We sell low-priced flying toys to beginners and want a palm-sized LED ducted quadcopter for indoor play, with no camera and no payload.
Our existing 2.4 GHz hand transmitter and USB charging lead are sold with it, in a box of their own.

1. Volume is 100,000 a year. This is a cheap product, and cost decides between otherwise equal answers.
2. It must fit, with cushioning all round, in a retail box measuring 170 x 170 x 50 mm inside.
3. Ready to fly, battery included, it should weigh 55 g.
4. One charge must give five minutes in the air.
5. On a full battery it must lift at least 1.5 times its own weight, so that a beginner can climb out of a dip.
6. Flying level into a wall, from any side, must not bring the blades into contact with it.
7. It must survive a 1 m fall onto a hard floor, also in a room at 0 °C. It will be kept dry.
8. It must hold its height when the child lets go of the stick, and answer the transmitter at 20 m.
9. The rotors must stop on the transmitter's button, when the radio link is lost, and when something blocks a rotor.
10. The guard rings must glow on their whole outer side.
11. The charging lead serves single 3.7 V lithium cells; its plug can be changed to suit. The battery is charged outside the craft. A child must be able to change it without tools, and must not be able to connect it the wrong way round.
12. A broken propeller must be replaceable at home without tools.

# The design

The weight comes first, because everything else hangs from it. At 55 g each rotor carries 13.8 gf. My own sum comes out higher: about 23 g for the two body shells, 18.2 g for four motors, 12.5 g for the battery pack, 2.6 g for propellers, and 6.2 g for board, lights, rubber parts and screws. That is nearly 63 g, so I size the lift on 63 g, or 15.7 gf a rotor, and carry the overrun to the check.

**How much rotor fits in the box**

The battery has to lie on the centre-line, so the four bores stay 15 mm clear of it. If I used the full 170 mm, the propellers could be 57 mm across. Ideal hover power goes as one over the diameter, so against 47 mm that would save about 17%. But the rings would then touch the carton and take every knock in transport. I put the rotors on an 85 mm square with rings 66 mm outside and 55 mm in the bore. The craft is 151 mm square and 42 mm high, which leaves 9.5 mm of cushion on each side.

The blade tips run at a radius of 23.7 mm, so they sit 9.3 mm inside the ring's outer edge and 3.8 mm from the bore. That gap is too wide for the duct to add useful lift. I treat the rings as guards and lamps only.

**Driving the rotors**

Brushless motors would last longer, but each needs a three-phase driver. A coreless brushed motor needs one transistor, and that settles it for a cheap toy. Gearing would add a pinion, a wheel and a second shaft at each corner, and the box allows no rotor large enough to repay them. So each propeller sits directly on the 1 mm shaft of an 8 x 20 mm motor. Diagonal rotors turn the same way, and speed differences do all the steering.

I estimate that hover takes 17,300 rpm and 0.95 mN m, against 1.1 mN m that the motor can give continuously. The controller limits each motor to 2.1 A. There the motor gives 1.57 mN m, with friction taken off, at about 22,300 rpm and an estimated 25.9 gf. A full cell has the voltage for this: 2.1 A x 0.59 ohm, with a cold winding, is 1.24 V, and the back voltage is 0.785 mN m/A x 2,335 rad/s = 1.83 V, together 3.07 V out of 4.2 V, less what the cell and wiring lose. With a warm winding and the cell at 3.7 V the motors no longer reach 2.1 A, and I estimate the lift at 1.5 times the weight.

I allow 14.5 W in hover, or 3.9 A. Five minutes of that is 327 mAh, so I take a 380 mAh cell. At full throttle the four motors draw 8.4 A and the lights and logic 0.3 A, 8.7 A in all. The cell gives 9.5 A, the connector carries 9 A and the protection board 10 A.

**A body that is also lamp, legs and motor mount**

A one-piece body with open, ribbed rings would be the cheapest moulding, but it has nowhere to hide a light. I split the body at z = 27 mm into a lower frame and an upper shell, which makes each ring a hollow tube. A 150 mm LED strip stands on edge inside, covering 297 degrees, with its gap toward the body. White polypropylene 0.75 to 0.8 mm thick lets the light through. Both shells are injection moulded in the same impact grade, which stays tough in the cold and shrinks alike in both halves.

Sixteen snap tabs, four round the outer part of each ring, hold the rings shut, and lips carry sideways knocks across the seam. Four 1.4 x 5 mm screws hold the middle.

Separate legs would be four more pieces. Instead the motor cups reach down almost to the ground, each hung on three spokes. Suppose the craft lands on one foot at ten times its weight, 6.2 N. A third of that on a thin spoke, fixed at both ends over 21 mm, gives 2.06 x 21 / 2 = 22 N mm. The spoke is about 1.3 x 3.2 mm at the ring, so the stress is near 10 MPa, well under what polypropylene yields at.

Each motor goes up into its cup from below with its leads on. Three ribs pinch the tail of the can, and a silicone collar is squeezed by 17% between can and cup near the top. A silicone foot pad plugs the cup, backs the motor and softens the landing. Both are moulded rubber.

The spoke toward the body is 2.8 mm wide, with a groove under it for the motor's two leads. Three pairs of clips keep them in. The leads leave the cup by a slot and enter the body through a 5.8 mm hole, which passes their plug whichever way it is turned.

**Propellers meant to come off by hand**

The propellers are moulded in polypropylene, in two hands. A screw would need a tool, so they are a press fit. The bore guides the shaft for most of its 5 mm and grips only over the last 2 mm, at 0.95 mm across. I estimate about 35 N to push one on or pull it off, and 56 N where the bore is 0.03 mm tighter, as its tolerance allows.

**The battery**

A cell fixed inside the craft would save a case, but it could not be charged outside. The pack is an ABS tray and cover, 46 x 19.8 x 10.4 mm without its latch, that slides into the belly from the tail. ABS is stiff enough for a case with 0.9 mm walls and springy enough for its hooks. There is 1.1 mm over the cell for swelling. A tongue under the tray latches behind two catches. The thumb lifts it and draws the pack out by its ribs. The keyed two-pole connector mates as the pack goes home, so it cannot be reversed.

**Board and wiring**

One FR4 board, 34.4 x 49.5 mm, lies above the battery on four posts. It carries the controller, the gyro, the receiver with a quarter-wave wire aerial, a barometer under a die-cut foam block for height hold, and a current shunt for each motor. The shunts let the controller hold the 2.1 A limit and notice a blocked rotor. A slide switch on the board, reached from below, cuts the logic's supply, and pull-downs then keep the motors off. Motors and lights use plugs of two different series, so a strip cannot be plugged into a motor output. The battery plug is soldered to the board and cradled by the frame, which takes the push and pull of the pack.

**Building and mending it**

Motors go up into the frame, collars go in from above, and the light strips are laid in the rings. The board is lowered and screwed down, the leads are clipped in and plugged. The upper shell snaps on and its screws are driven from below. The propellers are pressed on against anvils under the motors, and only then do the foot pads go in. The pack slides in last. For repair, four screws and sixteen snaps, eased inward through the windows under them, give access to the board, and a motor comes out downwards once its plug is free and its pad and propeller are off.

**Check against the brief**

1. Volume: every piece we make suits volume tooling, but 100,000 a year is about 400 craft a working day, and the mould cavities and the pace of the line for that are still to be worked out. Cost: not costed; quotes are needed before moulds are ordered.
2. Box: met, at 151 x 151 x 42 mm, though only about 4 mm is left for cushioning above and below.
3. Weight: missed, at about 63 g against 55 g. The motors and pack alone take 31 g, and the walls are already thin. Before moulds are ordered, can you accept about 63 g, plus the guards in item 6? Reaching 55 g would take smaller motors and a smaller cell, and lift and flight time would have to be worked out afresh.
4. Five minutes: to be tested. On paper about 14% of the charge is left, but the hover power is an estimate.
5. Lift: to be tested. 4 x 25.9 / 63 gives 1.64 on a fresh pack, and I expect 1.3 to 1.4 near the end of a flight. The 25.9 gf is worked out, not measured, so a thrust test must come before any mould is cut.
6. Wall contact: met, with 9.3 mm between tips and ring edge. Finger safety: missed. The rings do not guard from above: the blades rise over them toward the hub, and the hubs stand 8.5 mm higher than the rings. Fingers can reach in, and a craft that lands upside down comes down on its canopy and hubs. Before release each rotor needs a finger guard above, removable by hand for a propeller change, and one below, where the spokes leave the bore open. The model does not have any of these guards yet. Still to be worked out are the gaps between their bars, how the upper ones stay on in a fall and yet come off by hand, and what they all cost in weight, thrust and perhaps height in the box. The lift leaves little for them: 4 x 25.9 / 1.5 is 69 g, only 6 g above the craft without guards, and any thrust they take eats into that. Items 2 to 5 must be checked again with them fitted.
7. Fall at 0 °C: to be tested, but first to be worked out. At the ten times its weight that I took for the spokes, a 1 m fall needs about 100 mm to stop, far more than the feet can give. The spokes must be checked for the real blow, and strengthened if they fail, before any mould is cut.
8. Height hold and 20 m reach: to be tested.
9. Stopping: the circuit allows all three cases; to be tested with the firmware.
10. Glow: the strip covers the whole outer side; evenness to be tested.
11. Battery: met for a single 3.7 V cell, tool-free change and keying. The charging lead must be given a plug that fits the pack's keyed socket.
12. Propeller: meant to need no tool, but not yet shown; the pull, and the push with the soft foot pad under the motor, are to be tested, and so is whether the motor stays down in its cup against it. Only friction holds it down, so if it rises, the can needs a stop. The bore is stretched by 5% and will relax. I estimate that the loosest still holds 2.7 mN m against 1.57.

One nuisance remains for the line: the shell screws sit in 4 mm wells and need a slim driver bit.

design.py (build123d, millimetres) builds the pieces and their assembly, and ends with product, the parts list, where each made piece names the folder of its shop programs. Its other words: bodies: what moves as one, the first standing still; joins: how the copies of a body hold; joints: a tree, each at 0 in the pose drawn; after: joints that move first; holds_by: the pair that keeps a setting, or hand, or load; stops: copies that meet at the end of a range; cables: drawn only; order: each copy with the way it comes from, and how far; show: about six seconds of the product at work; comes_out: pulls right out; limbs: a latch, tab or flap that bends as part of its piece; yearly: how many are made in a year; spec: the ratings, loads, sizes and flows of such a product; drives: what moves each axis; balances: it walks, flies, swims or balances; tolerances: datums, sizes and fits that matter, by piece. Part 1 of 2:

FILE: design.py
"""Mini LED ducted quadcopter. x to the right, y toward the nose, z up; the feet stand on z = 0."""
import functools
import math

from build123d import *


# Rotors and rings
ROTOR_OFFSET = 42.5
RING_R, BORE_R = 33, 27.5
SEAM, DECK_TOP, DECK_BOTTOM = 27, 32, 22.7
UPPER_WALL, LOWER_WALL = 0.75, 0.8
UPPER_EDGE_R, LOWER_EDGE_R, BORE_EDGE_R = 4.2, 3.9, 0.7
UPPER_DRAFT, LOWER_DRAFT, WALL_DRAFT, RIB_DRAFT = 3, 8, 2, 1
SHUT_OFF = 3  # the lean of faces that run on where the halves of a mould shut on each other
WAIST, WAIST_R = 21.5, 6
LEDGE_R, LEDGE_Z = 27, 26.2
WEB_FLOOR = DECK_BOTTOM + LOWER_WALL
CORNERS = [(-1, 1), (1, 1), (1, -1), (-1, -1)]  # front left, front right, rear right, rear left

# Fuselage rows: y, half width, height of the canopy over the seam, depth of the keel under it
FUSELAGE = [(-41.6, 3.2, 2.2, 2.0), (-40, 6.3, 3.7, 2.7), (-37.5, 8.9, 5.3, 3.1), (-33, 11.6, 7.7, 3.3),
            (-26, 14.0, 10.6, 3.3), (-17, 15.7, 13.1, 3.3), (-8, 16.6, 14.7, 3.3), (0, 16.7, 15.2, 3.3),
            (8, 16.2, 14.8, 3.8), (17, 15.0, 13.4, 6.2), (26, 13.2, 11.3, 8.0), (34, 10.7, 8.8, 7.2),
            (38.5, 8.4, 7.0, 5.8), (41.5, 6.0, 5.0, 4.2), (43.4, 3.7, 3.0, 2.6), (44.2, 1.9, 1.6, 1.4),
            (44.5, 0.6, 0.5, 0.45)]
FULLNESS, BLEND_R = 2.5, 1.2
SCOOP_DEPTH, FLANK_SILL = 0.4, 34.7
FLANK_OUTER = [(10.4, 24.7), (12.4, 19.7), (13.9, 12.7), (14.9, 5.3), (15.2, -2.2), (15, -8.8)]
FLANK_TIP = (13.2, -17.3)
FLANK_INNER = [(11.5, -13.7), (10.3, -7.9), (9.7, 1.2), (9.2, 11.9), (8.5, 26)]
TAIL_SCOOP = [(11.6, -26.3), (10.6, -25.6), (8.6, -29.1), (5.8, -33), (6, -36), (6.9, -36), (9.4, -31.8)]
NOSE_SCOOP = [(4.4, 39.4), (5.5, 39.2), (6.7, 36.8), (7.5, 33.9), (5.8, 35.2), (4.8, 37.1)]
VENT_AT, VENT_PITCH, VENT_LENGTH, VENT_WIDTH, VENT_ANGLE = (12.1, 3), 3.1, 4.8, 1.1, -47
NOTCH_HALF, NOTCH_FLARE, NOTCH_END = 3.2, 4.5, -46
NOTCH_STEPS = [(-27.6, 35.6), (-28.9, 34.5), (-30.4, 33.5)]  # y of each riser, z of the tread behind it
NOTCH_BACK, FIN_SOLID, FIN_HALF = -32.2, -37.5, 9.8

# Spokes and motor cups, about a rotor's axis with +x toward the body
CUP_TOP, CUP_R, CUP_FOOT_R, CUP_EDGE_R = 19.8, 5.85, 5.2, 0.6
SPOKE_Z, SPOKE_END_Z, SPOKE_DEPTH, SPOKE_END_DEPTH = 19, 25.9, 4.4, 3.2
SPOKE_SLOPE = (SPOKE_END_Z - SPOKE_Z) / (LEDGE_R - CUP_R)
THIN_SPOKE, WIDE_SPOKE = (1.4, 0.55, WALL_DRAFT), (2.8, 0.8, 0.6)  # width, crown, draft
GROOVE_WIDTH, GROOVE_ROOF, CLIP_AT, CLIP_DEPTH, CLIP_LENGTH, CLIP_REACH = 1, 0.3, [11, 17.5, 24], 2.5, 0.8, 0.22
CUP_SLOT_WIDTH, CUP_SLOT_TOP = 2.2, 14.2
CUP_FLAT_AT, GROOVE_END, LAND_WIDTH = 4.8, 28.4, 2.4  # the cup's slot and the spoke's groove end on leaning flats
LEAD_HOLE_AT, LEAD_HOLE_D = 31.8, 5.8  # a lead's plug passes whichever way it is turned
NIB_WIDTH, NIB_REACH = 1.4, 0.24
CUP_BORE, COLLAR_TOP = 9.9, 19.9
COLLAR_BOTTOM, COLLAR_SQUEEZE = 16.4, 0.1  # on each face, 17% in all
CUP_RIB_BOTTOM, CUP_RIB_LEAD_IN = 5.3, 0.03  # the ribs close in by their draft and pinch the tail of the can
PAD_D, PAD_HEIGHT, PAD_STEM_D, PAD_RIB_D, PAD_RIB_Z, PAD_BORE = 9.2, 1, 8.4, 8.9, 2.8, 5.2

# Coreless motor, 8 x 20
MOTOR_TOP, CAN_D = 24.6, 8
CAN_LENGTH, CAN_WALL = 20, 0.35
MOTOR_TAIL = MOTOR_TOP - CAN_LENGTH
SHAFT_D, SHAFT_OUT = 1, 7
TUBE_D, TUBE_LENGTH, BUSH_D, BUSH_LENGTH, BUSH_PROUD = 2.4, 15, 2, 1.6, 0.4
MAGNET_D, MAGNET_LENGTH, WINDING_D, WINDING_BORE, WINDING_LENGTH = 5.6, 13, 7, 5.9, 15.6
COMMUTATOR_D, END_CAP = 1.8, 1.2
MOTOR_OHMS, MOTOR_AMPS = 0.59, 2.1  # cold, with its leads; the controller's current limit

# Propeller, in its place over the floor
HUB_D, HUB_TOP, HUB_DOME, HUB_BOTTOM, HUB_FLAT_D = 7.4, 40.5, 36.9, 28.8, 3.2
HUB_HOLE_D, HUB_HOLE_DEPTH = 2.3, 4
HUB_WALL, HUB_POCKET_TOP, STEM_D, STEM_BOTTOM, HUB_PRESS, HUB_GRIP = 0.85, 35.6, 3, 26.6, 0.05, 2
HUB_TOLERANCE = 0.03  # each way on the bore that grips
# Blade rows: radius, then across and height of the leading edge, and of the trailing edge
BLADE = [(2.1, 2.4, 36.6, -2.4, 31.4), (4, 3.7, 36.4, -4, 30.6), (6.5, 4.5, 35.8, -4.9, 30), (10, 4.9, 34.7, -5, 29.7),
         (14, 4.6, 33.7, -4.5, 29.8), (19, 3.7, 32.8, -3.6, 30), (23.5, 2.6, 32.1, -2.7, 30.5)]
BLADE_CAMBER = 0.05
BLADE_SECTION = [(0, 0.25), (0.08, 0.62), (0.25, 0.8), (0.5, 0.8), (0.75, 0.75), (0.9, 0.6), (1, 0.25)]
BLADE_ANGLES = [114, 9, 8, 93]

# What joins the shells
LIP_THICK, LIP_HEIGHT, LIP_PLAY, LIP_ARC = 0.38, 0.7, 0.04, 240
TAB_R, TAB_THICK, TAB_WIDTH, TAB_BOTTOM, TAB_ANGLES = 30.4, 0.7, 5.6, 24.7, [105, 155, 205, 255]
EYE_WIDTH, EYE_BOTTOM, EYE_FLARE, BARB_WIDTH, BARB_OVERLAP, BARB_PLAY = 2.6, 25.8, 33, 2.2, 0.6, 0.05
SHELL_SCREW = (16.3, 25.8)
PILLAR_D, PILLAR_BOTTOM, WELL_D, WELL_TOP, SCREW_SEAT = 5.8, 19, 4, 26.2, 25.3
SCREW_D, SHELL_SCREW_LENGTH, BOARD_SCREW_LENGTH, SCREW_HEAD_D, SCREW_HEAD = 1.4, 5, 4, 2.7, 1.16
PILOT_D, CLEAR_D, BOSS_D, BOSS_SEAT_DEPTH, BOSS_PLAY = 1.1, 1.6, 3, 1.2, 0.1

# Light strips inside the rings
STRIP_R, STRIP_THICK, STRIP_WIDTH, STRIP_LENGTH, STRIP_GAP_AT = 28.45, 1, 2.7, 150, 10
GUIDE_R, GUIDE_LEAD_IN, GUIDE_ANGLES = 29.9, 0.8, [55, 130, 180, 230, 305]
STRIP_ARC = math.degrees(STRIP_LENGTH / (STRIP_R + STRIP_THICK / 2))

# Battery pack and its bay
PACK_REAR, PACK_FRONT, PACK_WIDTH = -30, 16, 19.8
PACK_BOTTOM, PACK_SEAM, PACK_TOP, PACK_WALL, PACK_EDGE_R, PACK_CORNER_R = 15.4, 19.5, 25.8, 0.9, 0.8, 1.4  # 8.6 x 18 inside: the cell may swell by 12%
PACK_MIDDLE, PACK_LENGTH = (PACK_FRONT + PACK_REAR) / 2, PACK_FRONT - PACK_REAR
SNAP_X, SNAP_WIDTH, SNAP_GAP, SNAP_PAD, SNAP_BARB, SNAP_Z = 6.6, 3.2, 1.2, 0.2, 0.6, 18.2
REBATE_TOP = PACK_SEAM + LIP_HEIGHT + 2 * LIP_PLAY
CELL_WIDTH, CELL_LENGTH, CELL_THICK, GUARD_GAP, GUARD_THICK, GUARD_CHIP_PITCH = 17, 35, 7.5, 1.3, 0.8, 13
CELL_Z = PACK_BOTTOM + PACK_WALL + CELL_THICK / 2
CELL_TAB_X, CELL_TAB_Z, CELL_TAB_THICK = 4, CELL_Z + 2.5, 0.1
PACK_PLAY, RAIL_X, RAIL_THICK, RAIL_RAMP = 0.2, 7.5, 1, 4
BAY_FLOOR, BAY_ROOF = 12.3, PACK_TOP + PACK_PLAY
BAY_MOUTH, BAY_RAKE, BELLY_FRONT, BELLY_CORNER_R, BELLY_EDGE_R = -28, 14, 26, 7, 1.9
BAY_LIP = BAY_MOUTH + (BAY_ROOF - BAY_FLOOR) * math.tan(math.radians(BAY_RAKE))
HOOK_ROWS, HOOK_LENGTH, HOOK_TIP, HOOK_LEAD_IN = [-15.5, 11.5], 3.6, 8.5, 0.5
HOOK_TOP = BAY_ROOF + LOWER_WALL
LATCH_TIP, LATCH_ROOT, LATCH_WIDTH, LATCH_THICK, LATCH_GAP, LATCH_LIFT = -21.3, -5.3, 9.4, 1.2, 1.6, 1.4
LATCH_TOP = PACK_BOTTOM - LATCH_GAP
LATCH_BOTTOM = LATCH_TOP - LATCH_THICK
EAR_SPAN, EAR_LENGTH, CATCH_OVERLAP, CATCH_PLAY = 13.4, 3.5, 1.1, 0.15
THUMB_WIDTH, THUMB_END, GRIP_Y, GRIP_PITCH, GRIP_HEIGHT = LATCH_WIDTH + 0.6, -12, -17.5, 2.1, 1.9
POWER_WIDTH, POWER_HEIGHT, POWER_LENGTH, POWER_PITCH, POWER_PIN_D, POWER_PIN = 6.2, 3.6, 5, 2, 1, 4  # keyed two-pole connector, 1 mm pins
POWER_EAR_WIDTH, POWER_EAR, POWER_FOOT, PLUG_LENGTH, PLUG_PLAY, BULKHEAD_GAP = 8.8, 1.4, 2.4, 6, 0.1, 0.1
POWER_Z = PACK_SEAM + POWER_HEIGHT / 2
PLUG_EAR_AT = BULKHEAD_GAP + LOWER_WALL + 2 * PLUG_PLAY
CELL_FRONT = PACK_FRONT - POWER_LENGTH - GUARD_THICK - GUARD_GAP

# Flight board and what it carries
BOARD_Z, BOARD_THICK = 27.5, 0.8
BOARD_TOP = BOARD_Z + BOARD_THICK
BOARD_HALF, BOARD_END, WING_HALF, WING_END, NECK_HALF, BOARD_NOSE, BOARD_TAIL = 11, 21.2, 17.2, 10.3, 6, 26.5, -23
POST, POST_D = (14, 7.2), 3.2
SOCKET_X, MOTOR_SOCKET_Y, LIGHT_SOCKET_X, LIGHT_SOCKET_Y = 7.8, 18.2, 8.8, 12.6
SOCKET_LENGTH, SOCKET_WIDTH, SOCKET_HEIGHT, SOCKET_WALL, SOCKET_PITCH = 4.5, 4.2, 1.55, 0.4, 1.2  # Molex Pico-EZmate 78171
SUR_LENGTH, SUR_WIDTH, SUR_HEIGHT, SUR_WALL, SUR_PITCH = 2.7, 3.8, 1.75, 0.3, 0.8  # JST SUR for the lights: neither series takes the other's plug
SUR_TONGUE, SUR_TONGUE_WIDTH, SUR_GRIP, SUR_KEY = 2, 2.4, 1.2, 0.4
PLUG_PRESS, SUPPLY_PAD = 0.06, (POWER_PITCH / 2, 23.4)
SWITCH_X, SWITCH_BODY, SWITCH_KNOB, SWITCH_KNOB_LENGTH, SWITCH_TRAVEL = 14, (3.6, 8.6, 3.5), 1.5, 4, 2  # SS12D00
SWITCH_PITCH, SWITCH_HOLE_D, SUPPLY_HOLE_D, AERIAL_HOLE_D = 2.5, 0.8, 1.2, 0.6
BAROMETER_AT, FOAM_SIZE, FOAM_THICK, FOAM_R, AERIAL_AT = (8, -6), 5, 3, 0.8, (-12.6, 2.6)
LEAD_D, LIGHT_LEAD_D = 0.7, 0.4

ON_BASE = (Align.CENTER, Align.CENTER, Align.MIN)
UNDER_TOP = (Align.CENTER, Align.CENTER, Align.MAX)
MOUTH = Plane((0, BAY_MOUTH, BAY_ROOF), (1, 0, 0), (0, math.cos(math.radians(BAY_RAKE)), math.sin(math.radians(BAY_RAKE))))


def lean(height, angle):
    return abs(height) * math.tan(math.radians(angle))


def rotor_places(z=0):
    """Each rotor's axis, with +x along its wide spoke."""
    return [Location((a * ROTOR_OFFSET, b * ROTOR_OFFSET, z), (0, 0, math.degrees(math.atan2(-b, -a)))) for a, b in CORNERS]


def corners(x, y, z=0):
    return [(a * x, b * y, z) for a, b in CORNERS]


def drafted(plan, z0, z1, angle):
    """The plan drawn from z0 to z1; its sides lean in toward z1 by the angle, or out if that is negative."""
    way = (0, 0, math.copysign(1, z1 - z0))
    with BuildPart() as prism:
        extrude(Pos(0, 0, z0) * plan, amount=abs(z1 - z0), dir=way)
        draft([f for f in prism.faces() if abs(f.normal_at().Z) < 0.5], Plane((0, 0, z0), z_dir=way), angle)
    return prism.part


def block(x0, x1, y0, y1, z0, z1, angle=RIB_DRAFT):
    """A drafted block that has these sizes at z0."""
    with BuildSketch() as plan:
        with Locations(((x0 + x1) / 2, (y0 + y1) / 2)):
            Rectangle(x1 - x0, y1 - y0)
    return drafted(plan.sketch, z0, z1, angle)


def turned(points, arc=360):
    """An outline of (radius, z) revolved about z."""
    with BuildPart() as body:
        with BuildSketch(Plane.XZ):
            with BuildLine():
                Polyline(points, close=True)
            make_face()
        revolve(axis=Axis.Z, revolution_arc=arc)
    return body.part


def post(d, z0, z1, angle=RIB_DRAFT):
    """A drafted round that is d across at z0."""
    return turned([(0, z0), (d / 2, z0), (d / 2 - lean(z1 - z0, angle), z1), (0, z1)])


def across(points, width):
    """An outline of (y, z) drawn to this width, about x = 0."""
    with BuildPart() as body:
        with BuildSketch(Plane.YZ):
            with BuildLine():
                Polyline(points, close=True)
            make_face()
        extrude(amount=width / 2, both=True)
    return body.part


def radial(points, width):
    """An outline of (x, z) drawn to this width, about y = 0."""
    with BuildPart() as body:
        with BuildSketch(Plane.XZ):
            with BuildLine():
                Polyline(points, close=True)
            make_face()
        extrude(amount=width / 2, both=True)
    return body.part


def round_rings(angles):
    """These angles round each of the four rings."""
    return [place * Rot(0, 0, angle) for place in rotor_places() for angle in angles]


@functools.cache
def deck(side, inset=0.0):
    """The four discs and the web between them, above (1) or below (-1) the seam."""
    gap = ROTOR_OFFSET - RING_R
    reach = ROTOR_OFFSET - WAIST - WAIST_R
    sweep_r = (reach ** 2 + gap ** 2 - WAIST_R ** 2) / (2 * (gap - WAIST_R))
    sweep_angle = math.degrees(math.atan2(reach, sweep_r - gap))
    with BuildSketch() as plan:
        with BuildLine():
            CenterArc((0, ROTOR_OFFSET), gap + inset, 180, 180)
            CenterArc((0, -ROTOR_OFFSET), gap + inset, 0, 180)
            for a in (1, -1):
                CenterArc((a * (WAIST + WAIST_R), 0), WAIST_R + inset, 90 * (1 + a) - 90 + sweep_angle, 180 - 2 * sweep_angle)
            for a, b in CORNERS:
                CenterArc((a * ROTOR_OFFSET, b * ROTOR_OFFSET), RING_R - inset, -90 * b, 270 * a * b)
                CenterArc((a * ROTOR_OFFSET, b * (gap - sweep_r)), sweep_r + inset, 90 * b, sweep_angle * a * b)
        make_face()
    face_z, edge_r, angle = (DECK_TOP, UPPER_EDGE_R, UPPER_DRAFT) if side > 0 else (DECK_BOTTOM, LOWER_EDGE_R, LOWER_DRAFT)
    with BuildPart() as body:
        add(drafted(plan.sketch, SEAM, face_z - side * inset, angle))
        fillet(body.faces().sort_by(Axis.Z)[-1 if side > 0 else 0].edges(), edge_r - inset)
    return body.part


def arch(y, half, height, side):
    """A fuselage section: a full half oval that stands 0.3 beyond the seam and leans in by the draft."""
    base, height = SEAM - 0.3 * side, height + 0.3
    slant, points = lean(height, WALL_DRAFT), []
    for k in range(13):
        c, s = math.cos(k * math.pi / 12), math.sin(k * math.pi / 12)
        r = (abs(c) ** FULLNESS + abs(s) ** FULLNESS) ** (-1 / FULLNESS)
        points.append(Vector((half - slant * r * s) * r * c, y, base + side * height * r * s))
    tangents = [Vector(-slant, 0, way * side * height) * (math.pi / 12) for way in (1, -1)]
    curve = Edge.make_spline(points, tangents, parameters=list(range(13)), scale=False)
    return Wire([curve, Edge.make_line(points[-1], points[0])])


@functools.cache
def fuselage(side, inset=0.0):
    """The canopy (1) or the keel (-1), less the inset all round."""
    rows = [(y, half, height if side > 0 else depth) for y, half, height, depth in FUSELAGE]
    sections = []
    for k, (y, *sizes) in enumerate(rows):
        before, after = rows[max(k - 1, 0)], rows[min(k + 1, len(rows) - 1)]
        slopes = [(after[i] - before[i]) / (after[0] - before[0]) for i in (1, 2)]
        shift = inset * math.sin(math.atan(sum(slopes) / 2))
        sections.append(arch(y + shift, *(size + slope * shift - inset * math.hypot(1, slope) for size, slope in zip(sizes, slopes)), side))
    with BuildPart() as body:
        add(Solid.make_loft(sections))
        split(bisect_by=Plane.XY.offset(SEAM), keep=Keep.TOP if side > 0 else Keep.BOTTOM)
    return body.part


def scoops(grow=0.0):
    """Upright prisms over the sunk panels of the canopy: one on each flank, ending in a flat sill, two at the nose, two at the tail."""
    tip = (FLANK_TIP[0], FLANK_TIP[1] - 3 * grow)
    outer = [(x + grow, y + grow) for x, y in FLANK_OUTER]
    inner = [(x - grow, y + grow) for x, y in FLANK_INNER]
    with BuildPart() as prisms:
        with BuildSketch(Plane.XY.offset(SEAM + 2)) as plan:
            for outline in (TAIL_SCOOP, NOSE_SCOOP):
                Polygon(outline, align=None)
            fillet(plan.vertices(), 0.3)
            if grow:
                offset(amount=grow)
        extrude(amount=15)
        with BuildSketch(Plane.XY.offset(FLANK_SILL - 3 * grow)):
            with BuildLine():
                Spline(*outer, tip)
                Spline(tip, *inner)
                Line(inner[-1], outer[0])
            make_face()
        extrude(amount=15)
        mirror(about=Plane.YZ)
    return prisms.part


def tail_notch(grow=0.0):
    """The flaring notch between the fins, with its three steps; grown, what the wall round it takes from the room."""
    front = NOTCH_STEPS[0][0]
    with BuildSketch() as plan:
        with BuildLine():
            half = NOTCH_HALF + grow
            wide = half + lean(NOTCH_END - front - 2, NOTCH_FLARE)
            Polyline((half, front + 2), (-half, front + 2), (-wide, NOTCH_END), (wide, NOTCH_END), close=True)
        make_face()
    stairs, z = [], 45
    for y, tread in [*NOTCH_STEPS, (NOTCH_BACK, SEAM - 5)]:
        stairs += [(y + grow + lean(z - tread, RIB_DRAFT), z - grow), (y + grow, tread - grow)]
        z = tread
    with BuildPart() as notch:
        add(drafted(plan.sketch, SEAM - 5, 45, -0.5))
        add(across([*stairs, (NOTCH_END, SEAM - 5 - grow), (NOTCH_END, 45 - grow)], 20), mode=Mode.INTERSECT)
    return notch.part


def top_body(inset=0.0):
    """Canopy and deck, blended where they meet."""
    with BuildPart() as body:
        add(fuselage(1, inset))
        add(deck(1, inset))
        fillet([e for e in body.edges().filter_by(GeomType.BSPLINE) if e.center().Z > SEAM + 0.3 and abs(e.center().X) > 5], BLEND_R + inset)
    return body.part


@functools.cache
def upper_skin():
    with BuildPart() as panels:
        add(scoops())
        add(fuselage(1, SCOOP_DEPTH), mode=Mode.SUBTRACT)
    with BuildPart() as skin:
        add(top_body())
        with Locations(rotor_places()):
            add(post(2 * BORE_R, SEAM, DECK_TOP, -WALL_DRAFT), mode=Mode.SUBTRACT)
        fillet([e for e in skin.edges(Select.LAST).filter_by(GeomType.CIRCLE) if e.center().Z > SEAM + 1], BORE_EDGE_R)
        add(panels.part, mode=Mode.SUBTRACT)
        add(tail_notch(), mode=Mode.SUBTRACT)
    return skin.part


@functools.cache
def upper_room():
    with BuildPart() as backing:
        add(scoops(0.5))
        add(top_body(SCOOP_DEPTH + UPPER_WALL), mode=Mode.SUBTRACT)
    with BuildPart() as room:
        add(top_body(UPPER_WALL))
        add(backing.part, mode=Mode.SUBTRACT)
        add(block(-FIN_HALF, FIN_HALF, NOTCH_END, FIN_SOLID, SEAM - 1, DECK_TOP + 3, -RIB_DRAFT), mode=Mode.SUBTRACT)
        with Locations(rotor_places()):
            add(post(2 * (BORE_R + UPPER_WALL), SEAM, DECK_TOP, -WALL_DRAFT), mode=Mode.SUBTRACT)
        add(tail_notch(UPPER_WALL), mode=Mode.SUBTRACT)
    return room.part


def ring_lips(play=0.0):
    """The frame's lips on both walls of each ring."""
    duct, rim, top, arc = BORE_R + LOWER_WALL, RING_R - LOWER_WALL, SEAM + LIP_HEIGHT + 2 * play, LIP_ARC + 50 * play
    reach, back = LIP_THICK + play, 5 * play
    taper = lean(LIP_HEIGHT, RIB_DRAFT if play else LOWER_DRAFT)
    with BuildPart() as lips:
        with Locations(rotor_places()):
            add(turned([(duct + back, SEAM), (duct - reach, SEAM), (duct - reach + taper, top), (duct + back, top)]))
        with Locations(round_rings([180 - arc / 2])):
            add(turned([(rim - back, SEAM), (rim + reach, SEAM), (rim + reach - taper, top), (rim - back, top)], arc))
    return lips.part


def eye_plan():
    """The eye in a ring's tab, from above; it flares toward the slide that forms it."""
    inner, outer = TAB_R - 0.1, TAB_R + TAB_THICK + 0.15
    wide = EYE_WIDTH / 2 + lean(outer - inner, EYE_FLARE)
    return [(inner, -EYE_WIDTH / 2), (outer, -wide), (outer, wide), (inner, EYE_WIDTH / 2)]


@functools.cache
def upper_fittings():
    """Screw bosses, the tabs whose eyes snap over the frame's barbs, and fingers that hold the light strips down."""
    half, roof = UPPER_WALL / 2, DECK_TOP - UPPER_WALL / 2
    with BuildPart() as tab:
        add(block(TAB_R, TAB_R + TAB_THICK, -TAB_WIDTH / 2, TAB_WIDTH / 2, TAB_BOTTOM, roof, -0.5))
        chamfer(tab.faces().sort_by(Axis.Z)[0].edges().sort_by(Axis.X)[-1], 0.35)
        add(Pos(-ROTOR_OFFSET, -ROTOR_OFFSET) * deck(1, half) + post(2 * RING_R, SEAM, DECK_BOTTOM), mode=Mode.INTERSECT)
        with BuildSketch(Plane.XY.offset(EYE_BOTTOM)):
            Polygon(eye_plan(), align=None)
        extrude(amount=SEAM - EYE_BOTTOM, mode=Mode.SUBTRACT)
    with BuildPart() as finger:
        add(block(BORE_R + UPPER_WALL - 0.1, STRIP_R + STRIP_THICK, -half, half, SEAM + LIP_HEIGHT + 0.2, roof, -0.5))
        add(block(STRIP_R + 0.1, STRIP_R + STRIP_THICK, -half, half, SEAM + LIP_HEIGHT + 0.2, WEB_FLOOR + STRIP_WIDTH + 0.1, 0.5))
    with BuildPart() as fittings:
        with Locations(round_rings(TAB_ANGLES)):
            add(tab.part)
        with Locations(round_rings(GUIDE_ANGLES)):
            add(finger.part)
        with Locations(corners(*SHELL_SCREW)):
            add(post(BOSS_D, WELL_TOP, roof, -RIB_DRAFT))
            add(pilot(WELL_TOP, DECK_TOP - UPPER_WALL - 0.1), mode=Mode.SUBTRACT)
    return fittings.part


def pilot(mouth, floor):
    """A cored hole for a thread-forming screw, with its lead-in."""
    way = math.copysign(1, floor - mouth)
    return turned([(0, mouth), (PILOT_D / 2 + 0.2, mouth), (PILOT_D / 2, mouth + 0.3 * way), (PILOT_D / 2, floor), (0, floor)])


@functools.cache
def upper_openings():
    """Three slanted vents in each flank."""
    with BuildSketch() as plan:
        with Locations(VENT_AT):
            with GridLocations(0, VENT_PITCH, 1, 3):
                SlotOverall(VENT_LENGTH, VENT_WIDTH, rotation=VENT_ANGLE)
    with BuildPart() as vents:
        for slot in plan.faces():
            add(drafted(slot, DECK_TOP + 1, 45, -0.5))
        mirror(about=Plane.YZ)
    return vents.part


def make_upper_shell():
    with BuildPart() as shell:
        add(upper_skin())
        add(upper_room(), mode=Mode.SUBTRACT)
        add(ring_lips(LIP_PLAY), mode=Mode.SUBTRACT)
        add(upper_fittings())
        add(upper_openings(), mode=Mode.SUBTRACT)
    return shell.part


def spoke_line(radius):
    """Height of the spokes' widest line."""
    return SPOKE_Z + (radius - CUP_R) * SPOKE_SLOPE


def on_spoke(radius):
    return Plane((radius, 0, spoke_line(radius)), (0, 1, 0), (1, 0, 0))


def spoke(width, crown, angle):
    with BuildPart() as body:
        for radius, depth in ((CUP_FOOT_R, SPOKE_DEPTH), (BORE_R + 0.3, SPOKE_END_DEPTH)):
            half, foot = width / 2, width / 2 - lean(depth, angle)
            with BuildSketch(on_spoke(radius)) as section:
                with BuildLine():
                    ThreePointArc((half, 0), (0, crown), (-half, 0))
                    Polyline((-half, 0), (-foot, -depth), (foot, -depth), (half, 0))
                make_face()
                fillet(section.vertices().group_by(Axis.Y)[0], 0.4)
        loft(ruled=True)
    return body.part


def belly(inset=0.0):
    """The tub that holds the battery, open toward the tail."""
    half = PACK_WIDTH / 2 + PACK_PLAY + LOWER_WALL + lean(SEAM - BAY_FLOOR, WALL_DRAFT) - inset
    with BuildSketch() as plan:
        with Locations((0, BELLY_FRONT - inset)):
            Rectangle(2 * half, 70, align=(Align.CENTER, Align.MAX))
        fillet(plan.vertices().group_by(Axis.Y)[-1], BELLY_CORNER_R - inset)
    with BuildPart() as tub:
        add(drafted(plan.sketch, SEAM, BAY_FLOOR - LOWER_WALL + inset, WALL_DRAFT))
        fillet(tub.faces().sort_by(Axis.Z)[0].edges().sort_by(Axis.Y)[1:], BELLY_EDGE_R - inset)
        split(bisect_by=MOUTH, keep=Keep.TOP)
    return tub.part


def tunnel(grow=0.0):
    """The pack's way out under the tail."""
    half = PACK_WIDTH / 2 + PACK_PLAY + grow
    with BuildPart() as way:
        add(block(-half, half, -ROTOR_OFFSET - 5 - grow, 0, BAY_ROOF + 2 * grow, BAY_FLOOR - 2, -RIB_DRAFT))
        chamfer(way.faces().sort_by(Axis.Z)[-1].edges().filter_by(Axis.Y), 0.7)
        split(bisect_by=MOUTH, keep=Keep.BOTTOM)
    return way.part


@functools.cache
def lower_skin():
    with BuildPart() as rings:
        add(deck(-1))
        with Locations(rotor_places()):
            add(turned([(0, SEAM), (BORE_R, SEAM), (BORE_R, LEDGE_Z + 0.3), (LEDGE_R, LEDGE_Z), (LEDGE_R, SPOKE_END_Z - 0.4), (BORE_R, DECK_BOTTOM), (0, DECK_BOTTOM)]), mode=Mode.SUBTRACT)
        fillet([w.edge() for w in rings.faces().sort_by(Axis.Z)[0].inner_wires()], BORE_EDGE_R - 0.3)
    with BuildPart() as leg:
        add(turned([(0, PAD_HEIGHT), (CUP_FOOT_R, PAD_HEIGHT), (CUP_R, SPOKE_Z), (CUP_R - 0.15, CUP_TOP), (0, CUP_TOP)]))
        fillet(leg.faces().sort_by(Axis.Z)[0].edges(), CUP_EDGE_R)
        add(spoke(*WIDE_SPOKE))
        with Locations(Rot(0, 0, 120), Rot(0, 0, 240)):
            add(spoke(*THIN_SPOKE))
    with BuildPart() as pillar:
        add(post(PILLAR_D, WEB_FLOOR, PILLAR_BOTTOM, 0.6))
        fillet(pillar.faces().sort_by(Axis.Z)[0].edges(), 0.4)
    with BuildPart() as skin:
        add(rings.part)
        add(fuselage(-1))
        add(tunnel(), mode=Mode.SUBTRACT)
        add(tail_notch(), mode=Mode.SUBTRACT)
        add(belly())
        with Locations(corners(*SHELL_SCREW)):
            add(pillar.part)
        with Locations(rotor_places()):
            add(leg.part)
    return skin.part


def cup_room():
    """The cup's bore, with a flat behind the slot."""
    seat_r, foot = CUP_BORE / 2, CUP_FLAT_AT - lean(COLLAR_BOTTOM - CUP_RIB_BOTTOM, SHUT_OFF)
    with BuildPart() as cup:
        add(turned([(0, CUP_RIB_BOTTOM), (PAD_RIB_D / 2 + 0.1, CUP_RIB_BOTTOM), (seat_r - 0.04, COLLAR_BOTTOM - 0.3), (seat_r, COLLAR_BOTTOM),
                    (seat_r, CUP_TOP - 0.3), (seat_r + 0.15, CUP_TOP), (0, CUP_TOP)]))
        add(radial([(CUP_FLAT_AT, COLLAR_BOTTOM), (CUP_R, COLLAR_BOTTOM), (CUP_R, CUP_RIB_BOTTOM), (foot, CUP_RIB_BOTTOM)], CUP_BORE), mode=Mode.SUBTRACT)
    return cup.part


def groove_land():
    """A flat on the inside of the duct's wall, where the spoke's groove comes through."""
    half = LAND_WIDTH / 2
    return block(BORE_R + LOWER_WALL / 2, GROOVE_END, -half, half, LEDGE_Z + 0.3, WEB_FLOOR - LOWER_WALL / 2, -SHUT_OFF)


@functools.cache
def lower_room():
    with BuildPart() as room:
        add(deck(-1, LOWER_WALL))
        add(fuselage(-1, LOWER_WALL))
        with Locations(rotor_places()):
            add(post(2 * (BORE_R + LOWER_WALL), SEAM, DECK_BOTTOM, -RIB_DRAFT), mode=Mode.SUBTRACT)
        add(tunnel(LOWER_WALL), mode=Mode.SUBTRACT)
        add(belly(LOWER_WALL))
        with Locations(rotor_places()):
            add(cup_room())
    return room.part


def hook_taper():
    """A bay hook from the side: the hook, its stem and the window under it all widen toward the belly."""
    top, bottom = HOOK_LENGTH / 2, HOOK_LENGTH / 2 + lean(HOOK_TOP - BAY_FLOOR + 2, SHUT_OFF)
    return across([(-top, HOOK_TOP), (top, HOOK_TOP), (bottom, BAY_FLOOR - 2), (-bottom, BAY_FLOOR - 2)], 2 * PACK_WIDTH)


def bay_fittings():
    """Rails with ramps, the catches for the pack's latch, the hooks over the pack and the cradle of the bay plug."""
    half, floor, side = LOWER_WALL / 2, BAY_FLOOR - LOWER_WALL / 2, PACK_WIDTH / 2 + PACK_PLAY
    start, crest, catch = BAY_LIP + 0.2, LATCH_BOTTOM + CATCH_OVERLAP, LATCH_TIP - CATCH_PLAY
    top, face = PACK_SEAM + POWER_HEIGHT + 0.4, PACK_FRONT + BULKHEAD_GAP
    plug, ear, hook_y = POWER_WIDTH / 2 + PLUG_PLAY, PACK_FRONT + PLUG_EAR_AT + POWER_EAR + PLUG_PLAY / 2, (-HOOK_LENGTH, HOOK_LENGTH)
    with BuildPart() as rail:
        add(block(RAIL_X - RAIL_THICK / 2, RAIL_X + RAIL_THICK / 2, start - 1, face + half, PACK_BOTTOM, floor, -RIB_DRAFT))
        add(across([(start, floor), (start, BAY_FLOOR), (start + RAIL_RAMP, PACK_BOTTOM), (face + 1, PACK_BOTTOM), (face + 1, floor)], PACK_WIDTH), mode=Mode.INTERSECT)
        with Locations(((THUMB_WIDTH / 2 + RAIL_X) / 2, 0)):
            add(across([(start, floor), (start, BAY_FLOOR), (catch - 0.4, crest), (catch, crest), (catch, floor)], RAIL_X - THUMB_WIDTH / 2))
    with BuildPart() as bulkhead:
        # The plug's ears go down between the bulkhead, which takes the pull on the pack, and two ribs, which take the push.
        add(block(plug, PACK_WIDTH, face + 0.1, face + 0.1 + LOWER_WALL, top, floor, -0.5))
        chamfer(bulkhead.faces().sort_by(Axis.Z)[-1].edges().sort_by(Axis.Y)[-1], 0.4)
        add(block(-1, plug + half, face + 0.1, face + 0.1 + LOWER_WALL, PACK_SEAM - 2 * PLUG_PLAY, floor, -0.5))
        add(block(plug, plug + LOWER_WALL, ear, BELLY_FRONT, top, floor, -0.5))
        chamfer(bulkhead.faces(Select.LAST).filter_by(Axis.Z).sort_by(Axis.Z)[-1].edges().sort_by(Axis.Y)[0], 0.6)
        with Locations([(0, y) for y in HOOK_ROWS]):
            add(block(side - 0.3, PACK_WIDTH, *hook_y, WEB_FLOOR, floor, -RIB_DRAFT) & hook_taper())
        add(belly(half), mode=Mode.INTERSECT)
    with BuildPart() as hook:
        add(block(side - 0.3, side + LOWER_WALL + 0.1, *hook_y, HOOK_TOP, WEB_FLOOR - half, -RIB_DRAFT))
        add(block(HOOK_TIP + 0.1, side, *hook_y, HOOK_TOP, BAY_ROOF, -RIB_DRAFT))
        add(hook_taper(), mode=Mode.INTERSECT)
    with BuildPart() as fittings:
        add(rail.part)
        add(bulkhead.part)
        with Locations([(0, y) for y in HOOK_ROWS]):
            add(hook.part)
        mirror(about=Plane.YZ)
    return fittings.part


@functools.cache
def lower_fittings():
    """All that stands inside the frame."""
    half, web = LOWER_WALL / 2, WEB_FLOOR - LOWER_WALL / 2
    tip, catch, top = TAB_R + TAB_THICK - BARB_OVERLAP, EYE_BOTTOM + BARB_PLAY, SEAM - 0.05
    inside = Pos(-ROTOR_OFFSET, -ROTOR_OFFSET) * deck(-1, half)
    with BuildPart() as barb:
        add(block(tip, RING_R, -BARB_WIDTH / 2, BARB_WIDTH / 2, top, DECK_BOTTOM, -RIB_DRAFT))
        chamfer(barb.faces().sort_by(Axis.Z)[-1].edges().sort_by(Axis.X)[0], top - catch - 0.3)
        add(inside, mode=Mode.INTERSECT)
    with BuildPart() as guide:
        add(block(GUIDE_R, RING_R, -half, half, top, DECK_BOTTOM, -RIB_DRAFT))
        chamfer(guide.faces().sort_by(Axis.Z)[-1].edges().sort_by(Axis.X)[0], GUIDE_LEAD_IN)
        add(inside, mode=Mode.INTERSECT)
    with BuildPart() as cup_rib:
        add(block(CAN_D / 2 + CUP_RIB_LEAD_IN, CUP_R, -half, half, COLLAR_BOTTOM, CUP_RIB_BOTTOM - 0.2, -0.4))
        add(post(CUP_BORE + 0.6, COLLAR_BOTTOM, CUP_RIB_BOTTOM - 0.2, WALL_DRAFT), mode=Mode.INTERSECT)
        nib_r = CUP_BORE / 2 - NIB_REACH
        add(radial([(nib_r, CUP_TOP - 0.3), (nib_r + 0.6, CUP_TOP - 0.5), (nib_r + 0.6, CUP_TOP), (nib_r + 0.1, CUP_TOP)], NIB_WIDTH))
    seat, seat_top = BOSS_D / 2 + BOSS_PLAY, WELL_TOP + BOSS_SEAT_DEPTH
    with BuildPart() as fittings:
        add(ring_lips())
        with Locations(rotor_places()):
            add(groove_land())
        with Locations(round_rings(TAB_ANGLES)):
            add(barb.part)
        with Locations(round_rings(GUIDE_ANGLES)):
            add(guide.part)
        with Locations(round_rings([60, 180, 300])):
            add(cup_rib.part)
        with Locations(corners(*SHELL_SCREW)):
            add(post(WELL_D + 2 * LOWER_WALL, WELL_TOP, web, -RIB_DRAFT))
            add(turned([(seat, WELL_TOP), (seat + 0.02, seat_top - 0.5), (seat + 0.45, seat_top), (seat + LOWER_WALL - 0.02, seat_top), (seat + LOWER_WALL, WELL_TOP)]))
        with Locations(corners(*POST)):
            add(post(POST_D, BOARD_Z, web, -RIB_DRAFT))
            add(pilot(BOARD_Z, web), mode=Mode.SUBTRACT)
        add(bay_fittings())
    return fittings.part


def lead_way():
    """All open from below, so that a motor goes up into its cup with its leads on: the cup's mouth and slot, the spoke's groove with its clips, the hole in the web."""
    half, neck, mouth, bottom = GROOVE_WIDTH / 2, PAD_STEM_D / 2, PAD_RIB_D / 2, -1
    start, along = CUP_R + 0.05, Vector(1, 0, SPOKE_SLOPE).normalized()
    with BuildPart() as way:
        with BuildSketch(on_spoke(start)):
            wide = half + lean(8, 0.5)
            Polygon((half, -GROOVE_ROOF), (-half, -GROOVE_ROOF), (-wide, -8), (wide, -8), align=None)
        extrude(amount=(BORE_R + 1.7 - start) / along.X, dir=along)
        for radius in CLIP_AT:
            with BuildSketch(on_spoke(radius)):
                with Locations((wide, -CLIP_DEPTH), (-wide, -CLIP_DEPTH)):
                    Ellipse(CLIP_REACH + lean(8 - CLIP_DEPTH, 0.5), 0.45)
            extrude(amount=CLIP_LENGTH / 2, dir=along, both=True, mode=Mode.SUBTRACT)
        add(block(CAN_D / 2, start + 0.2, -half - 0.02, half + 0.02, COLLAR_BOTTOM - 0.2, CUP_SLOT_TOP - 1, -0.5))
        add(block(CAN_D / 2 - 0.2, CUP_R + 1, -CUP_SLOT_WIDTH / 2, CUP_SLOT_WIDTH / 2, CUP_SLOT_TOP, bottom, -0.5))
        add(cup_room(), mode=Mode.SUBTRACT)
        add(block(GROOVE_END - 0.1, LEAD_HOLE_AT, -2 * half, 2 * half, WEB_FLOOR, SEAM, 0.5) - groove_land(), mode=Mode.SUBTRACT)
        add(turned([(0, bottom), (mouth, bottom), (mouth, PAD_HEIGHT), (neck, PAD_HEIGHT + 0.3), (neck - 0.04, CUP_RIB_BOTTOM + 0.1),
                    (CAN_D / 2 - 0.15, CUP_RIB_BOTTOM + 1.5), (0, CUP_RIB_BOTTOM + 1.5)]))
        with Locations((LEAD_HOLE_AT, 0)):
            add(post(LEAD_HOLE_D, WEB_FLOOR + 0.3, DECK_BOTTOM - 1, -SHUT_OFF))
    return way.part


@functools.cache
def lower_openings():
    """Lead ways, screw wells, the windows under the rings' barbs and the bay's hooks, the thumb notch and the switch's slot."""
    bottom, side = BAY_FLOOR - 2, PACK_WIDTH / 2 + PACK_PLAY
    with BuildPart() as window:
        depth, ramp_start = HOOK_TOP - bottom, -0.5
        ramp = HOOK_LEAD_IN / (HOOK_LENGTH / 2 + ramp_start)
        add(radial([(HOOK_TIP, HOOK_TOP), (side, HOOK_TOP), (side + lean(depth, 0.5), bottom), (HOOK_TIP - lean(depth, SHUT_OFF), bottom)], 2 * HOOK_LENGTH))
        add(hook_taper(), mode=Mode.INTERSECT)
        add(across([(ramp_start - 1 / ramp, BAY_ROOF + 1), (ramp_start, BAY_ROOF), (HOOK_LENGTH, BAY_ROOF), (HOOK_LENGTH, BAY_ROOF + 1)], 3 * side), mode=Mode.SUBTRACT)
    with BuildPart() as openings:
        with Locations([(0, y) for y in HOOK_ROWS]):
            add(window.part)
        mirror(about=Plane.YZ)
        with Locations(rotor_places()):
            add(lead_way())
        with Locations(round_rings(TAB_ANGLES)):
            add(block(TAB_R, TAB_R + TAB_THICK + 0.35, -EYE_WIDTH / 2, EYE_WIDTH / 2, EYE_BOTTOM + BARB_PLAY, DECK_BOTTOM - 1, -SHUT_OFF))
        with Locations(corners(*SHELL_SCREW)):
            add(post(WELL_D, SCREW_SEAT, bottom, -0.6))
            add(post(CLEAR_D, WELL_TOP + 0.3, SCREW_SEAT - 0.3, -RIB_DRAFT))
        with Locations(corners(*POST)):
            add(post(PILOT_D + 0.1, WEB_FLOOR + 0.1, DECK_BOTTOM - 1, -RIB_DRAFT))
        with BuildSketch(mode=Mode.PRIVATE) as notch:
            with Locations((0, THUMB_END)):
                RectangleRounded(THUMB_WIDTH, THUMB_END - BAY_MOUTH, 1, align=(Align.CENTER, Align.MAX))
        add(drafted(notch.sketch, LATCH_TOP, bottom, -SHUT_OFF))
        x, y = SWITCH_KNOB / 2 + 0.3, (SWITCH_KNOB + SWITCH_TRAVEL) / 2 + 0.3
        add(block(SWITCH_X - x, SWITCH_X + x, -y, y, WEB_FLOOR + 0.3, DECK_BOTTOM - 1, -SHUT_OFF))
    return openings.part


def make_lower_frame():
    with BuildPart() as frame:
        add(lower_skin())
        add(lower_room(), mode=Mode.SUBTRACT)
        add(lower_fittings())
        add(lower_openings(), mode=Mode.SUBTRACT)
    return frame.part


def camber(row, hand, side=0):
    """Points from the leading to the trailing edge of a blade section: on its middle line, its back (1) or its face (-1)."""
    x, lead_y, lead_z, trail_y, trail_z = row
    chord = math.hypot(lead_y - trail_y, lead_z - trail_z)
    stretch = chord / (lead_y - trail_y)
    return [Vector(x, hand * (lead_y + s * (trail_y - lead_y)), lead_z + s * (trail_z - lead_z) + 4 * s * (1 - s) * BLADE_CAMBER * chord + side * thick / 2 * stretch)
            for s, thick in BLADE_SECTION]


def chord_line(points):
    return Edge.make_spline(points, parameters=[s for s, _ in BLADE_SECTION])


def blade(hand):
    sections = []
    for row in BLADE:
        back, face = camber(row, hand, 1), camber(row, hand, -1)
        sections.append(Wire([chord_line(back), Edge.make_line(back[-1], face[-1]), chord_line(face), Edge.make_line(face[0], back[0])]))
    return Solid.make_loft(sections)


def hub_skin():
    r = HUB_D / 2
    with BuildPart() as hub:
        with BuildSketch(Plane.XZ):
            with BuildLine():
                Polyline((HUB_FLAT_D / 2, HUB_TOP), (0, HUB_TOP), (0, HUB_BOTTOM), (r, HUB_BOTTOM), (r - lean(HUB_DOME - HUB_BOTTOM, 0.5), HUB_DOME))
                TangentArc((r - lean(HUB_DOME - HUB_BOTTOM, 0.5), HUB_DOME), (HUB_FLAT_D / 2, HUB_TOP), tangent=(-lean(1, 0.5), 1))
            make_face()
        revolve(axis=Axis.Z)
        add(turned([(0, HUB_TOP), (HUB_HOLE_D / 2 + 0.1, HUB_TOP), (HUB_HOLE_D / 2, HUB_TOP - 0.2), (HUB_HOLE_D / 2 - 0.07, HUB_TOP - HUB_HOLE_DEPTH), (0, HUB_TOP - HUB_HOLE_DEPTH)]), mode=Mode.SUBTRACT)
    return hub.part


def hub_pocket():
    """Cored from below, round the stem that grips the shaft."""
    return post(HUB_D - 2 * HUB_WALL, HUB_BOTTOM, HUB_POCKET_TOP)


def hub_stem():
    """The bore guides the shaft, and grips only its end: about 35 N put the propeller on or pull it off."""
    guide, grip, end = SHAFT_D / 2, (SHAFT_D - HUB_PRESS) / 2, MOTOR_TOP + SHAFT_OUT
    return turned([(guide + 0.2, STEM_BOTTOM), (STEM_D / 2 - 0.15, STEM_BOTTOM), (STEM_D / 2, HUB_POCKET_TOP), (0, HUB_POCKET_TOP), (0, end), (grip, end),
                   (grip, end - HUB_GRIP), (guide, end - HUB_GRIP - 0.1), (guide, STEM_BOTTOM + 0.3)])


def propeller(hand):
    """hand 1 turns anticlockwise seen from above, -1 clockwise."""
    with BuildPart() as prop:
        add(hub_skin())
        with PolarLocations(0, 3):
            add(blade(hand))
        add(hub_pocket(), mode=Mode.SUBTRACT)
        add(hub_stem())
    return prop.part


def make_propeller_a():
    return propeller(-1)


def make_propeller_b():
    return propeller(1)


def make_motor_can():
    """Drawn steel can with the tube that carries magnet and bushes; the can's top face is at z = 0."""
    r = CAN_D / 2
    with BuildPart() as can:
        Cylinder(r, CAN_LENGTH, align=UNDER_TOP)
        fillet(can.faces().sort_by(Axis.Z)[-1].edges(), CAN_WALL)
        with Locations((0, 0, -CAN_WALL)):
            Cylinder(r - CAN_WALL, CAN_LENGTH, align=UNDER_TOP, mode=Mode.SUBTRACT)
        with Locations((0, 0, BUSH_PROUD)):
            Cylinder(TUBE_D / 2, TUBE_LENGTH + BUSH_PROUD, align=UNDER_TOP)
            Cylinder(BUSH_D / 2, CAN_LENGTH, align=UNDER_TOP, mode=Mode.SUBTRACT)
    return can.part


def make_motor_magnet():
    with BuildPart() as magnet:
        with Locations((0, 0, -TUBE_LENGTH)):
            Cylinder(MAGNET_D / 2, MAGNET_LENGTH, align=ON_BASE)
            Cylinder(TUBE_D / 2, MAGNET_LENGTH, align=ON_BASE, mode=Mode.SUBTRACT)
    return magnet.part


def make_motor_bush():
    with BuildPart() as bush:
        Cylinder(BUSH_D / 2, BUSH_LENGTH, align=ON_BASE)
        Cylinder(SHAFT_D / 2 + 0.015, BUSH_LENGTH, align=ON_BASE, mode=Mode.SUBTRACT)
    return bush.part


def make_motor_end_cap():
    """Closes the can, takes the shaft's tail and carries the two brushes."""
    with BuildPart() as cap:
        with Locations((0, 0, -CAN_LENGTH)):
            Cylinder(CAN_D / 2 - CAN_WALL, END_CAP, align=ON_BASE)
        with Locations((0, 0, END_CAP - CAN_LENGTH)):
            with PolarLocations(COMMUTATOR_D / 2 + 0.08, 2):
                with Locations((0.3, 2.4, 0)):
                    Box(0.9, 0.8, 1.5, align=ON_BASE)
                with Locations((0, 0.8, 0.6)):
                    Box(0.15, 3, 0.8, align=ON_BASE)
    return cap.part


def make_motor_shaft():
    with BuildPart() as shaft:
        with Locations((0, 0, SHAFT_OUT)):
            Cylinder(SHAFT_D / 2, SHAFT_OUT + CAN_LENGTH - END_CAP - 0.02, align=UNDER_TOP)
        chamfer(shaft.edges().filter_by(GeomType.CIRCLE), 0.15)
    return shaft.part

def make_motor_winding():
    """The hollow winding on its commutator."""
    disc, tail = -TUBE_LENGTH - 0.1, END_CAP + 0.3 - CAN_LENGTH
    return turned([(SHAFT_D / 2, disc), (WINDING_BORE / 2, disc), (WINDING_BORE / 2, disc - 1 + WINDING_LENGTH - 0.5), (WINDING_D / 2, disc - 1 + WINDING_LENGTH - 0.5),
                   (WINDING_D / 2, disc - 1.5), (WINDING_BORE / 2, disc - 1.5), (WINDING_BORE / 2, disc - 1), (COMMUTATOR_D / 2, disc - 1), (COMMUTATOR_D / 2, tail), (SHAFT_D / 2, tail)])


def make_motor_collar():
    """A soft ring, squeezed between can and cup; it sits on the cup's ribs, under the nibs."""
    bore, rim = CAN_D / 2 - COLLAR_SQUEEZE, CUP_BORE / 2 + COLLAR_SQUEEZE
    return turned([(bore + 0.3, COLLAR_BOTTOM), (rim - 0.3, COLLAR_BOTTOM), (rim, COLLAR_BOTTOM + 0.4), (rim, CUP_TOP - 0.5), (CUP_BORE / 2 - NIB_REACH, CUP_TOP - 0.3),
                   (bore + 0.4, COLLAR_TOP), (bore, COLLAR_TOP), (bore, COLLAR_BOTTOM + 0.4)])


def make_foot_pad():
    """A soft plug whose rib is squeezed in the cup's mouth. It backs the motor's end cap, and the leads leave by its notch."""
    stem, rib = PAD_STEM_D / 2, PAD_RIB_D / 2
    with BuildPart() as pad:
        add(turned([(0, 0), (PAD_D / 2, 0), (PAD_D / 2, PAD_HEIGHT), (stem, PAD_HEIGHT), (stem, PAD_HEIGHT + 0.4), (rib, PAD_RIB_Z - 1), (rib, PAD_RIB_Z),
                    (CAN_D / 2 - CAN_WALL - 0.1, MOTOR_TAIL), (0, MOTOR_TAIL)]))
        fillet(pad.faces().sort_by(Axis.Z)[0].edges(), 0.7)
        add(post(PAD_BORE, PAD_HEIGHT, MOTOR_TAIL, -RIB_DRAFT), mode=Mode.SUBTRACT)
        add(block(0, PAD_D, -CUP_SLOT_WIDTH / 2, CUP_SLOT_WIDTH / 2, PAD_HEIGHT, MOTOR_TAIL, -RIB_DRAFT), mode=Mode.SUBTRACT)
    return pad.part


def make_light_strip():
    """A length of flexible LED strip, on edge round the duct; +x is the middle of its gap."""
    with BuildPart() as strip:
        with Locations(Rot(0, 0, 180 - STRIP_ARC / 2)):
            add(turned([(STRIP_R, 0), (STRIP_R + STRIP_THICK, 0), (STRIP_R + STRIP_THICK, STRIP_WIDTH), (STRIP_R, STRIP_WIDTH)], STRIP_ARC))
    return strip.part


def pack_plan(inset):
    with BuildSketch() as plan:
        with Locations((0, PACK_MIDDLE)):
            RectangleRounded(PACK_WIDTH - 2 * inset, PACK_LENGTH - 2 * inset, PACK_CORNER_R - inset)
    return plan.sketch


def pack_half(side, inset=0.0):
    """The battery case above (1) or below (-1) its seam, less the inset."""
    with BuildPart() as half:
        add(drafted(pack_plan(inset), PACK_SEAM, (PACK_TOP if side > 0 else PACK_BOTTOM) - side * inset, RIB_DRAFT))
        fillet(half.faces().sort_by(Axis.Z)[-1 if side > 0 else 0].edges(), max(PACK_EDGE_R - inset, 0.25))
    return half.part


def snap_places():
    """On the inside of the case's two end walls, with +y toward the wall."""
    return [Location((x, PACK_MIDDLE + y, 0), (0, 0, 0 if y > 0 else 180)) for x, y, _ in corners(SNAP_X, PACK_LENGTH / 2 - PACK_WALL)]


def latch_gap(width=EAR_SPAN + 1):
    """The room between the tray's floor and its latch."""
    return across([(LATCH_TIP - 0.5, LATCH_TOP), (LATCH_ROOT - 0.4, LATCH_TOP), (LATCH_ROOT + 0.1, LATCH_TOP + 0.4), (LATCH_ROOT + 0.7, PACK_BOTTOM), (LATCH_TIP - 0.5, PACK_BOTTOM)], width)


def tray_skin():
    """With the latch under it: a tongue whose square ears stand before the bay's catches. The thumb presses its ribs up, and draws the pack out by them."""
    inside = PACK_BOTTOM + 0.3
    with BuildPart() as skin:
        add(across([(LATCH_TIP, LATCH_BOTTOM), (LATCH_ROOT + 0.6, LATCH_BOTTOM), (LATCH_ROOT + 2.4, inside), (LATCH_TIP, inside)], LATCH_WIDTH))
        add(across([(LATCH_TIP, LATCH_BOTTOM), (LATCH_TIP + EAR_LENGTH - 1, LATCH_BOTTOM), (LATCH_TIP + EAR_LENGTH, LATCH_BOTTOM + 0.6), (LATCH_TIP + EAR_LENGTH, LATCH_TOP), (LATCH_TIP, LATCH_TOP)], EAR_SPAN))
        add(latch_gap(), mode=Mode.SUBTRACT)
        add(pack_half(-1))
        with Locations((0, GRIP_Y)):
            with GridLocations(0, GRIP_PITCH, 1, 4):
                add(block(0.4 - LATCH_WIDTH / 2, LATCH_WIDTH / 2 - 0.4, -0.5, 0.5, LATCH_BOTTOM, LATCH_BOTTOM - GRIP_HEIGHT, 3))
    return skin.part


def socket_notch(bottom, top, angle):
    return block(-POWER_WIDTH / 2 - 0.03, POWER_WIDTH / 2 + 0.03, PACK_FRONT - 2, PACK_FRONT + 1, bottom, top, angle)


def tray_fittings():
    """A lip that locates the cover, four lugs for its hooks, and a bulkhead with two posts behind the socket's ears."""
    floor, ears, post_x = PACK_BOTTOM + PACK_WALL / 2, PACK_FRONT - PACK_WALL - POWER_EAR - 0.15, POWER_WIDTH / 2 + 0.05
    with BuildPart() as lug:
        add(block(-SNAP_WIDTH / 2, SNAP_WIDTH / 2, 0.1 - SNAP_GAP, 0.3, PACK_SEAM, floor, -0.5))
        chamfer(lug.faces().sort_by(Axis.Z)[-1].edges().sort_by(Axis.Y)[0], 0.5)
    with BuildPart() as fittings:
        add(drafted(pack_plan(PACK_WALL - LIP_THICK), PACK_SEAM, PACK_SEAM + LIP_HEIGHT, LOWER_DRAFT))
        add(drafted(pack_plan(PACK_WALL), PACK_SEAM, PACK_SEAM + LIP_HEIGHT, -RIB_DRAFT), mode=Mode.SUBTRACT)
        add(socket_notch(PACK_SEAM, PACK_TOP, -RIB_DRAFT), mode=Mode.SUBTRACT)
        with Locations(snap_places()):
            add(lug.part)
        add(block(-post_x - 0.5, post_x + 0.5, ears - PACK_WALL, ears - 0.1, PACK_SEAM, floor, -0.5))
        for x0, x1 in ((-POWER_EAR_WIDTH / 2, -post_x), (post_x, POWER_EAR_WIDTH / 2)):
            add(block(x0, x1, ears - 2.1, ears, PACK_SEAM + POWER_HEIGHT - 0.5, floor, -0.5))
    return fittings.part


def tray_openings():
    """Where the mould's steel reaches the catching faces of the lugs."""
    with BuildPart() as windows:
        with Locations(snap_places()):
            add(block(-SNAP_WIDTH / 2 - 0.1, SNAP_WIDTH / 2 + 0.1, -SNAP_GAP, -SNAP_PAD, SNAP_Z, PACK_BOTTOM - 0.5, -SHUT_OFF))
    return windows.part


def make_battery_tray():
    with BuildPart() as tray:
        add(tray_skin())
        add(pack_half(-1, PACK_WALL), mode=Mode.SUBTRACT)
        add(tray_fittings())
        add(tray_openings(), mode=Mode.SUBTRACT)
    return tray.part


def cover_room():
    """With the rebate for the tray's lip and the notch for the socket."""
    with BuildPart() as room:
        add(socket_notch(PACK_SEAM + POWER_HEIGHT + 0.03, PACK_SEAM, -SHUT_OFF))
        add(pack_half(1, PACK_WALL))
        add(drafted(pack_plan(PACK_WALL - LIP_THICK - LIP_PLAY), PACK_SEAM, REBATE_TOP, RIB_DRAFT))
    return room.part


def snap_taper():
    """A cover's hook from the end: the hook, the pad opposite and the window between them all widen toward the roof."""
    tip, top = SNAP_Z - 2, PACK_TOP + 0.5
    narrow = SNAP_WIDTH / 2 - 0.2
    wide = narrow + lean(top - tip, SHUT_OFF)
    return radial([(-narrow, tip), (narrow, tip), (wide, top), (-wide, top)], 2 * SNAP_WIDTH)


def cover_fittings():
    """Four hooks that hang from the roof and snap under the tray's lugs."""
    catch, face, back = SNAP_Z - BARB_PLAY, -SNAP_GAP, -SNAP_GAP - PACK_WALL
    with BuildPart() as hook:
        add(block(-SNAP_WIDTH, SNAP_WIDTH, back, face + SNAP_BARB, catch - 1.5, PACK_TOP - PACK_WALL / 2, -0.5))
        add(across([(face + SNAP_BARB, catch), (face + SNAP_BARB, catch - 0.3), (face - 0.1, catch - 1.5), (1, catch - 1.5), (1, PACK_TOP), (face, PACK_TOP), (face, catch)], 3 * SNAP_WIDTH), mode=Mode.SUBTRACT)
        add(block(-SNAP_WIDTH, SNAP_WIDTH, -SNAP_PAD - 0.1, 0.2, REBATE_TOP, PACK_TOP - PACK_WALL / 2, -0.5))
        add(snap_taper(), mode=Mode.INTERSECT)
    with BuildPart() as hooks:
        with Locations(snap_places()):
            add(hook.part)
    return hooks.part


def cover_openings():
    """Where the mould's steel reaches the catching faces of the hooks."""
    catch, top = SNAP_Z - BARB_PLAY, PACK_TOP + 0.5
    with BuildPart() as window:
        add(across([(-SNAP_GAP, catch), (-SNAP_PAD - lean(REBATE_TOP - catch, SHUT_OFF), catch), (-SNAP_PAD, REBATE_TOP),
                    (lean(top - REBATE_TOP, 0.5) - SNAP_PAD, top), (-SNAP_GAP - lean(top - catch, 0.5), top)], 2 * SNAP_WIDTH))
        add(snap_taper(), mode=Mode.INTERSECT)
    with BuildPart() as windows:
        with Locations(snap_places()):
            add(window.part)
    return windows.part


def make_battery_cover():
    with BuildPart() as cover:
        add(pack_half(1))
        add(cover_room(), mode=Mode.SUBTRACT)
        add(cover_fittings())
        add(cover_openings(), mode=Mode.SUBTRACT)
    return cover.part


def make_cell():
    """Pouch cell 751735; its front end is at y = 0."""
    with BuildPart() as cell:
        with BuildSketch(Plane.XZ):
            RectangleRounded(CELL_WIDTH, CELL_THICK, 1.5)
        extrude(amount=CELL_LENGTH)
    return cell.part


def make_protection_board():
    """Hangs before the cell's front end on its two folded tabs and a strip of foam tape, with the protection chip and the twin transistor either side of the socket."""
    with BuildPart() as guard:
        with BuildSketch(Plane.XZ):
            Rectangle(CELL_WIDTH - 3, CELL_THICK / 2)
        extrude(amount=-GUARD_GAP)
        with BuildSketch(Plane.XZ.offset(-GUARD_GAP)):
            RectangleRounded(CELL_WIDTH - 0.5, CELL_THICK - 0.7, 0.5)
        extrude(amount=-GUARD_THICK)
        with BuildSketch(Plane.XZ.offset(-GUARD_GAP - GUARD_THICK)):
            with GridLocations(GUARD_CHIP_PITCH, 0, 2, 1):
                Rectangle(2.9, 1.6)
        extrude(amount=-1.1)
    return guard.part
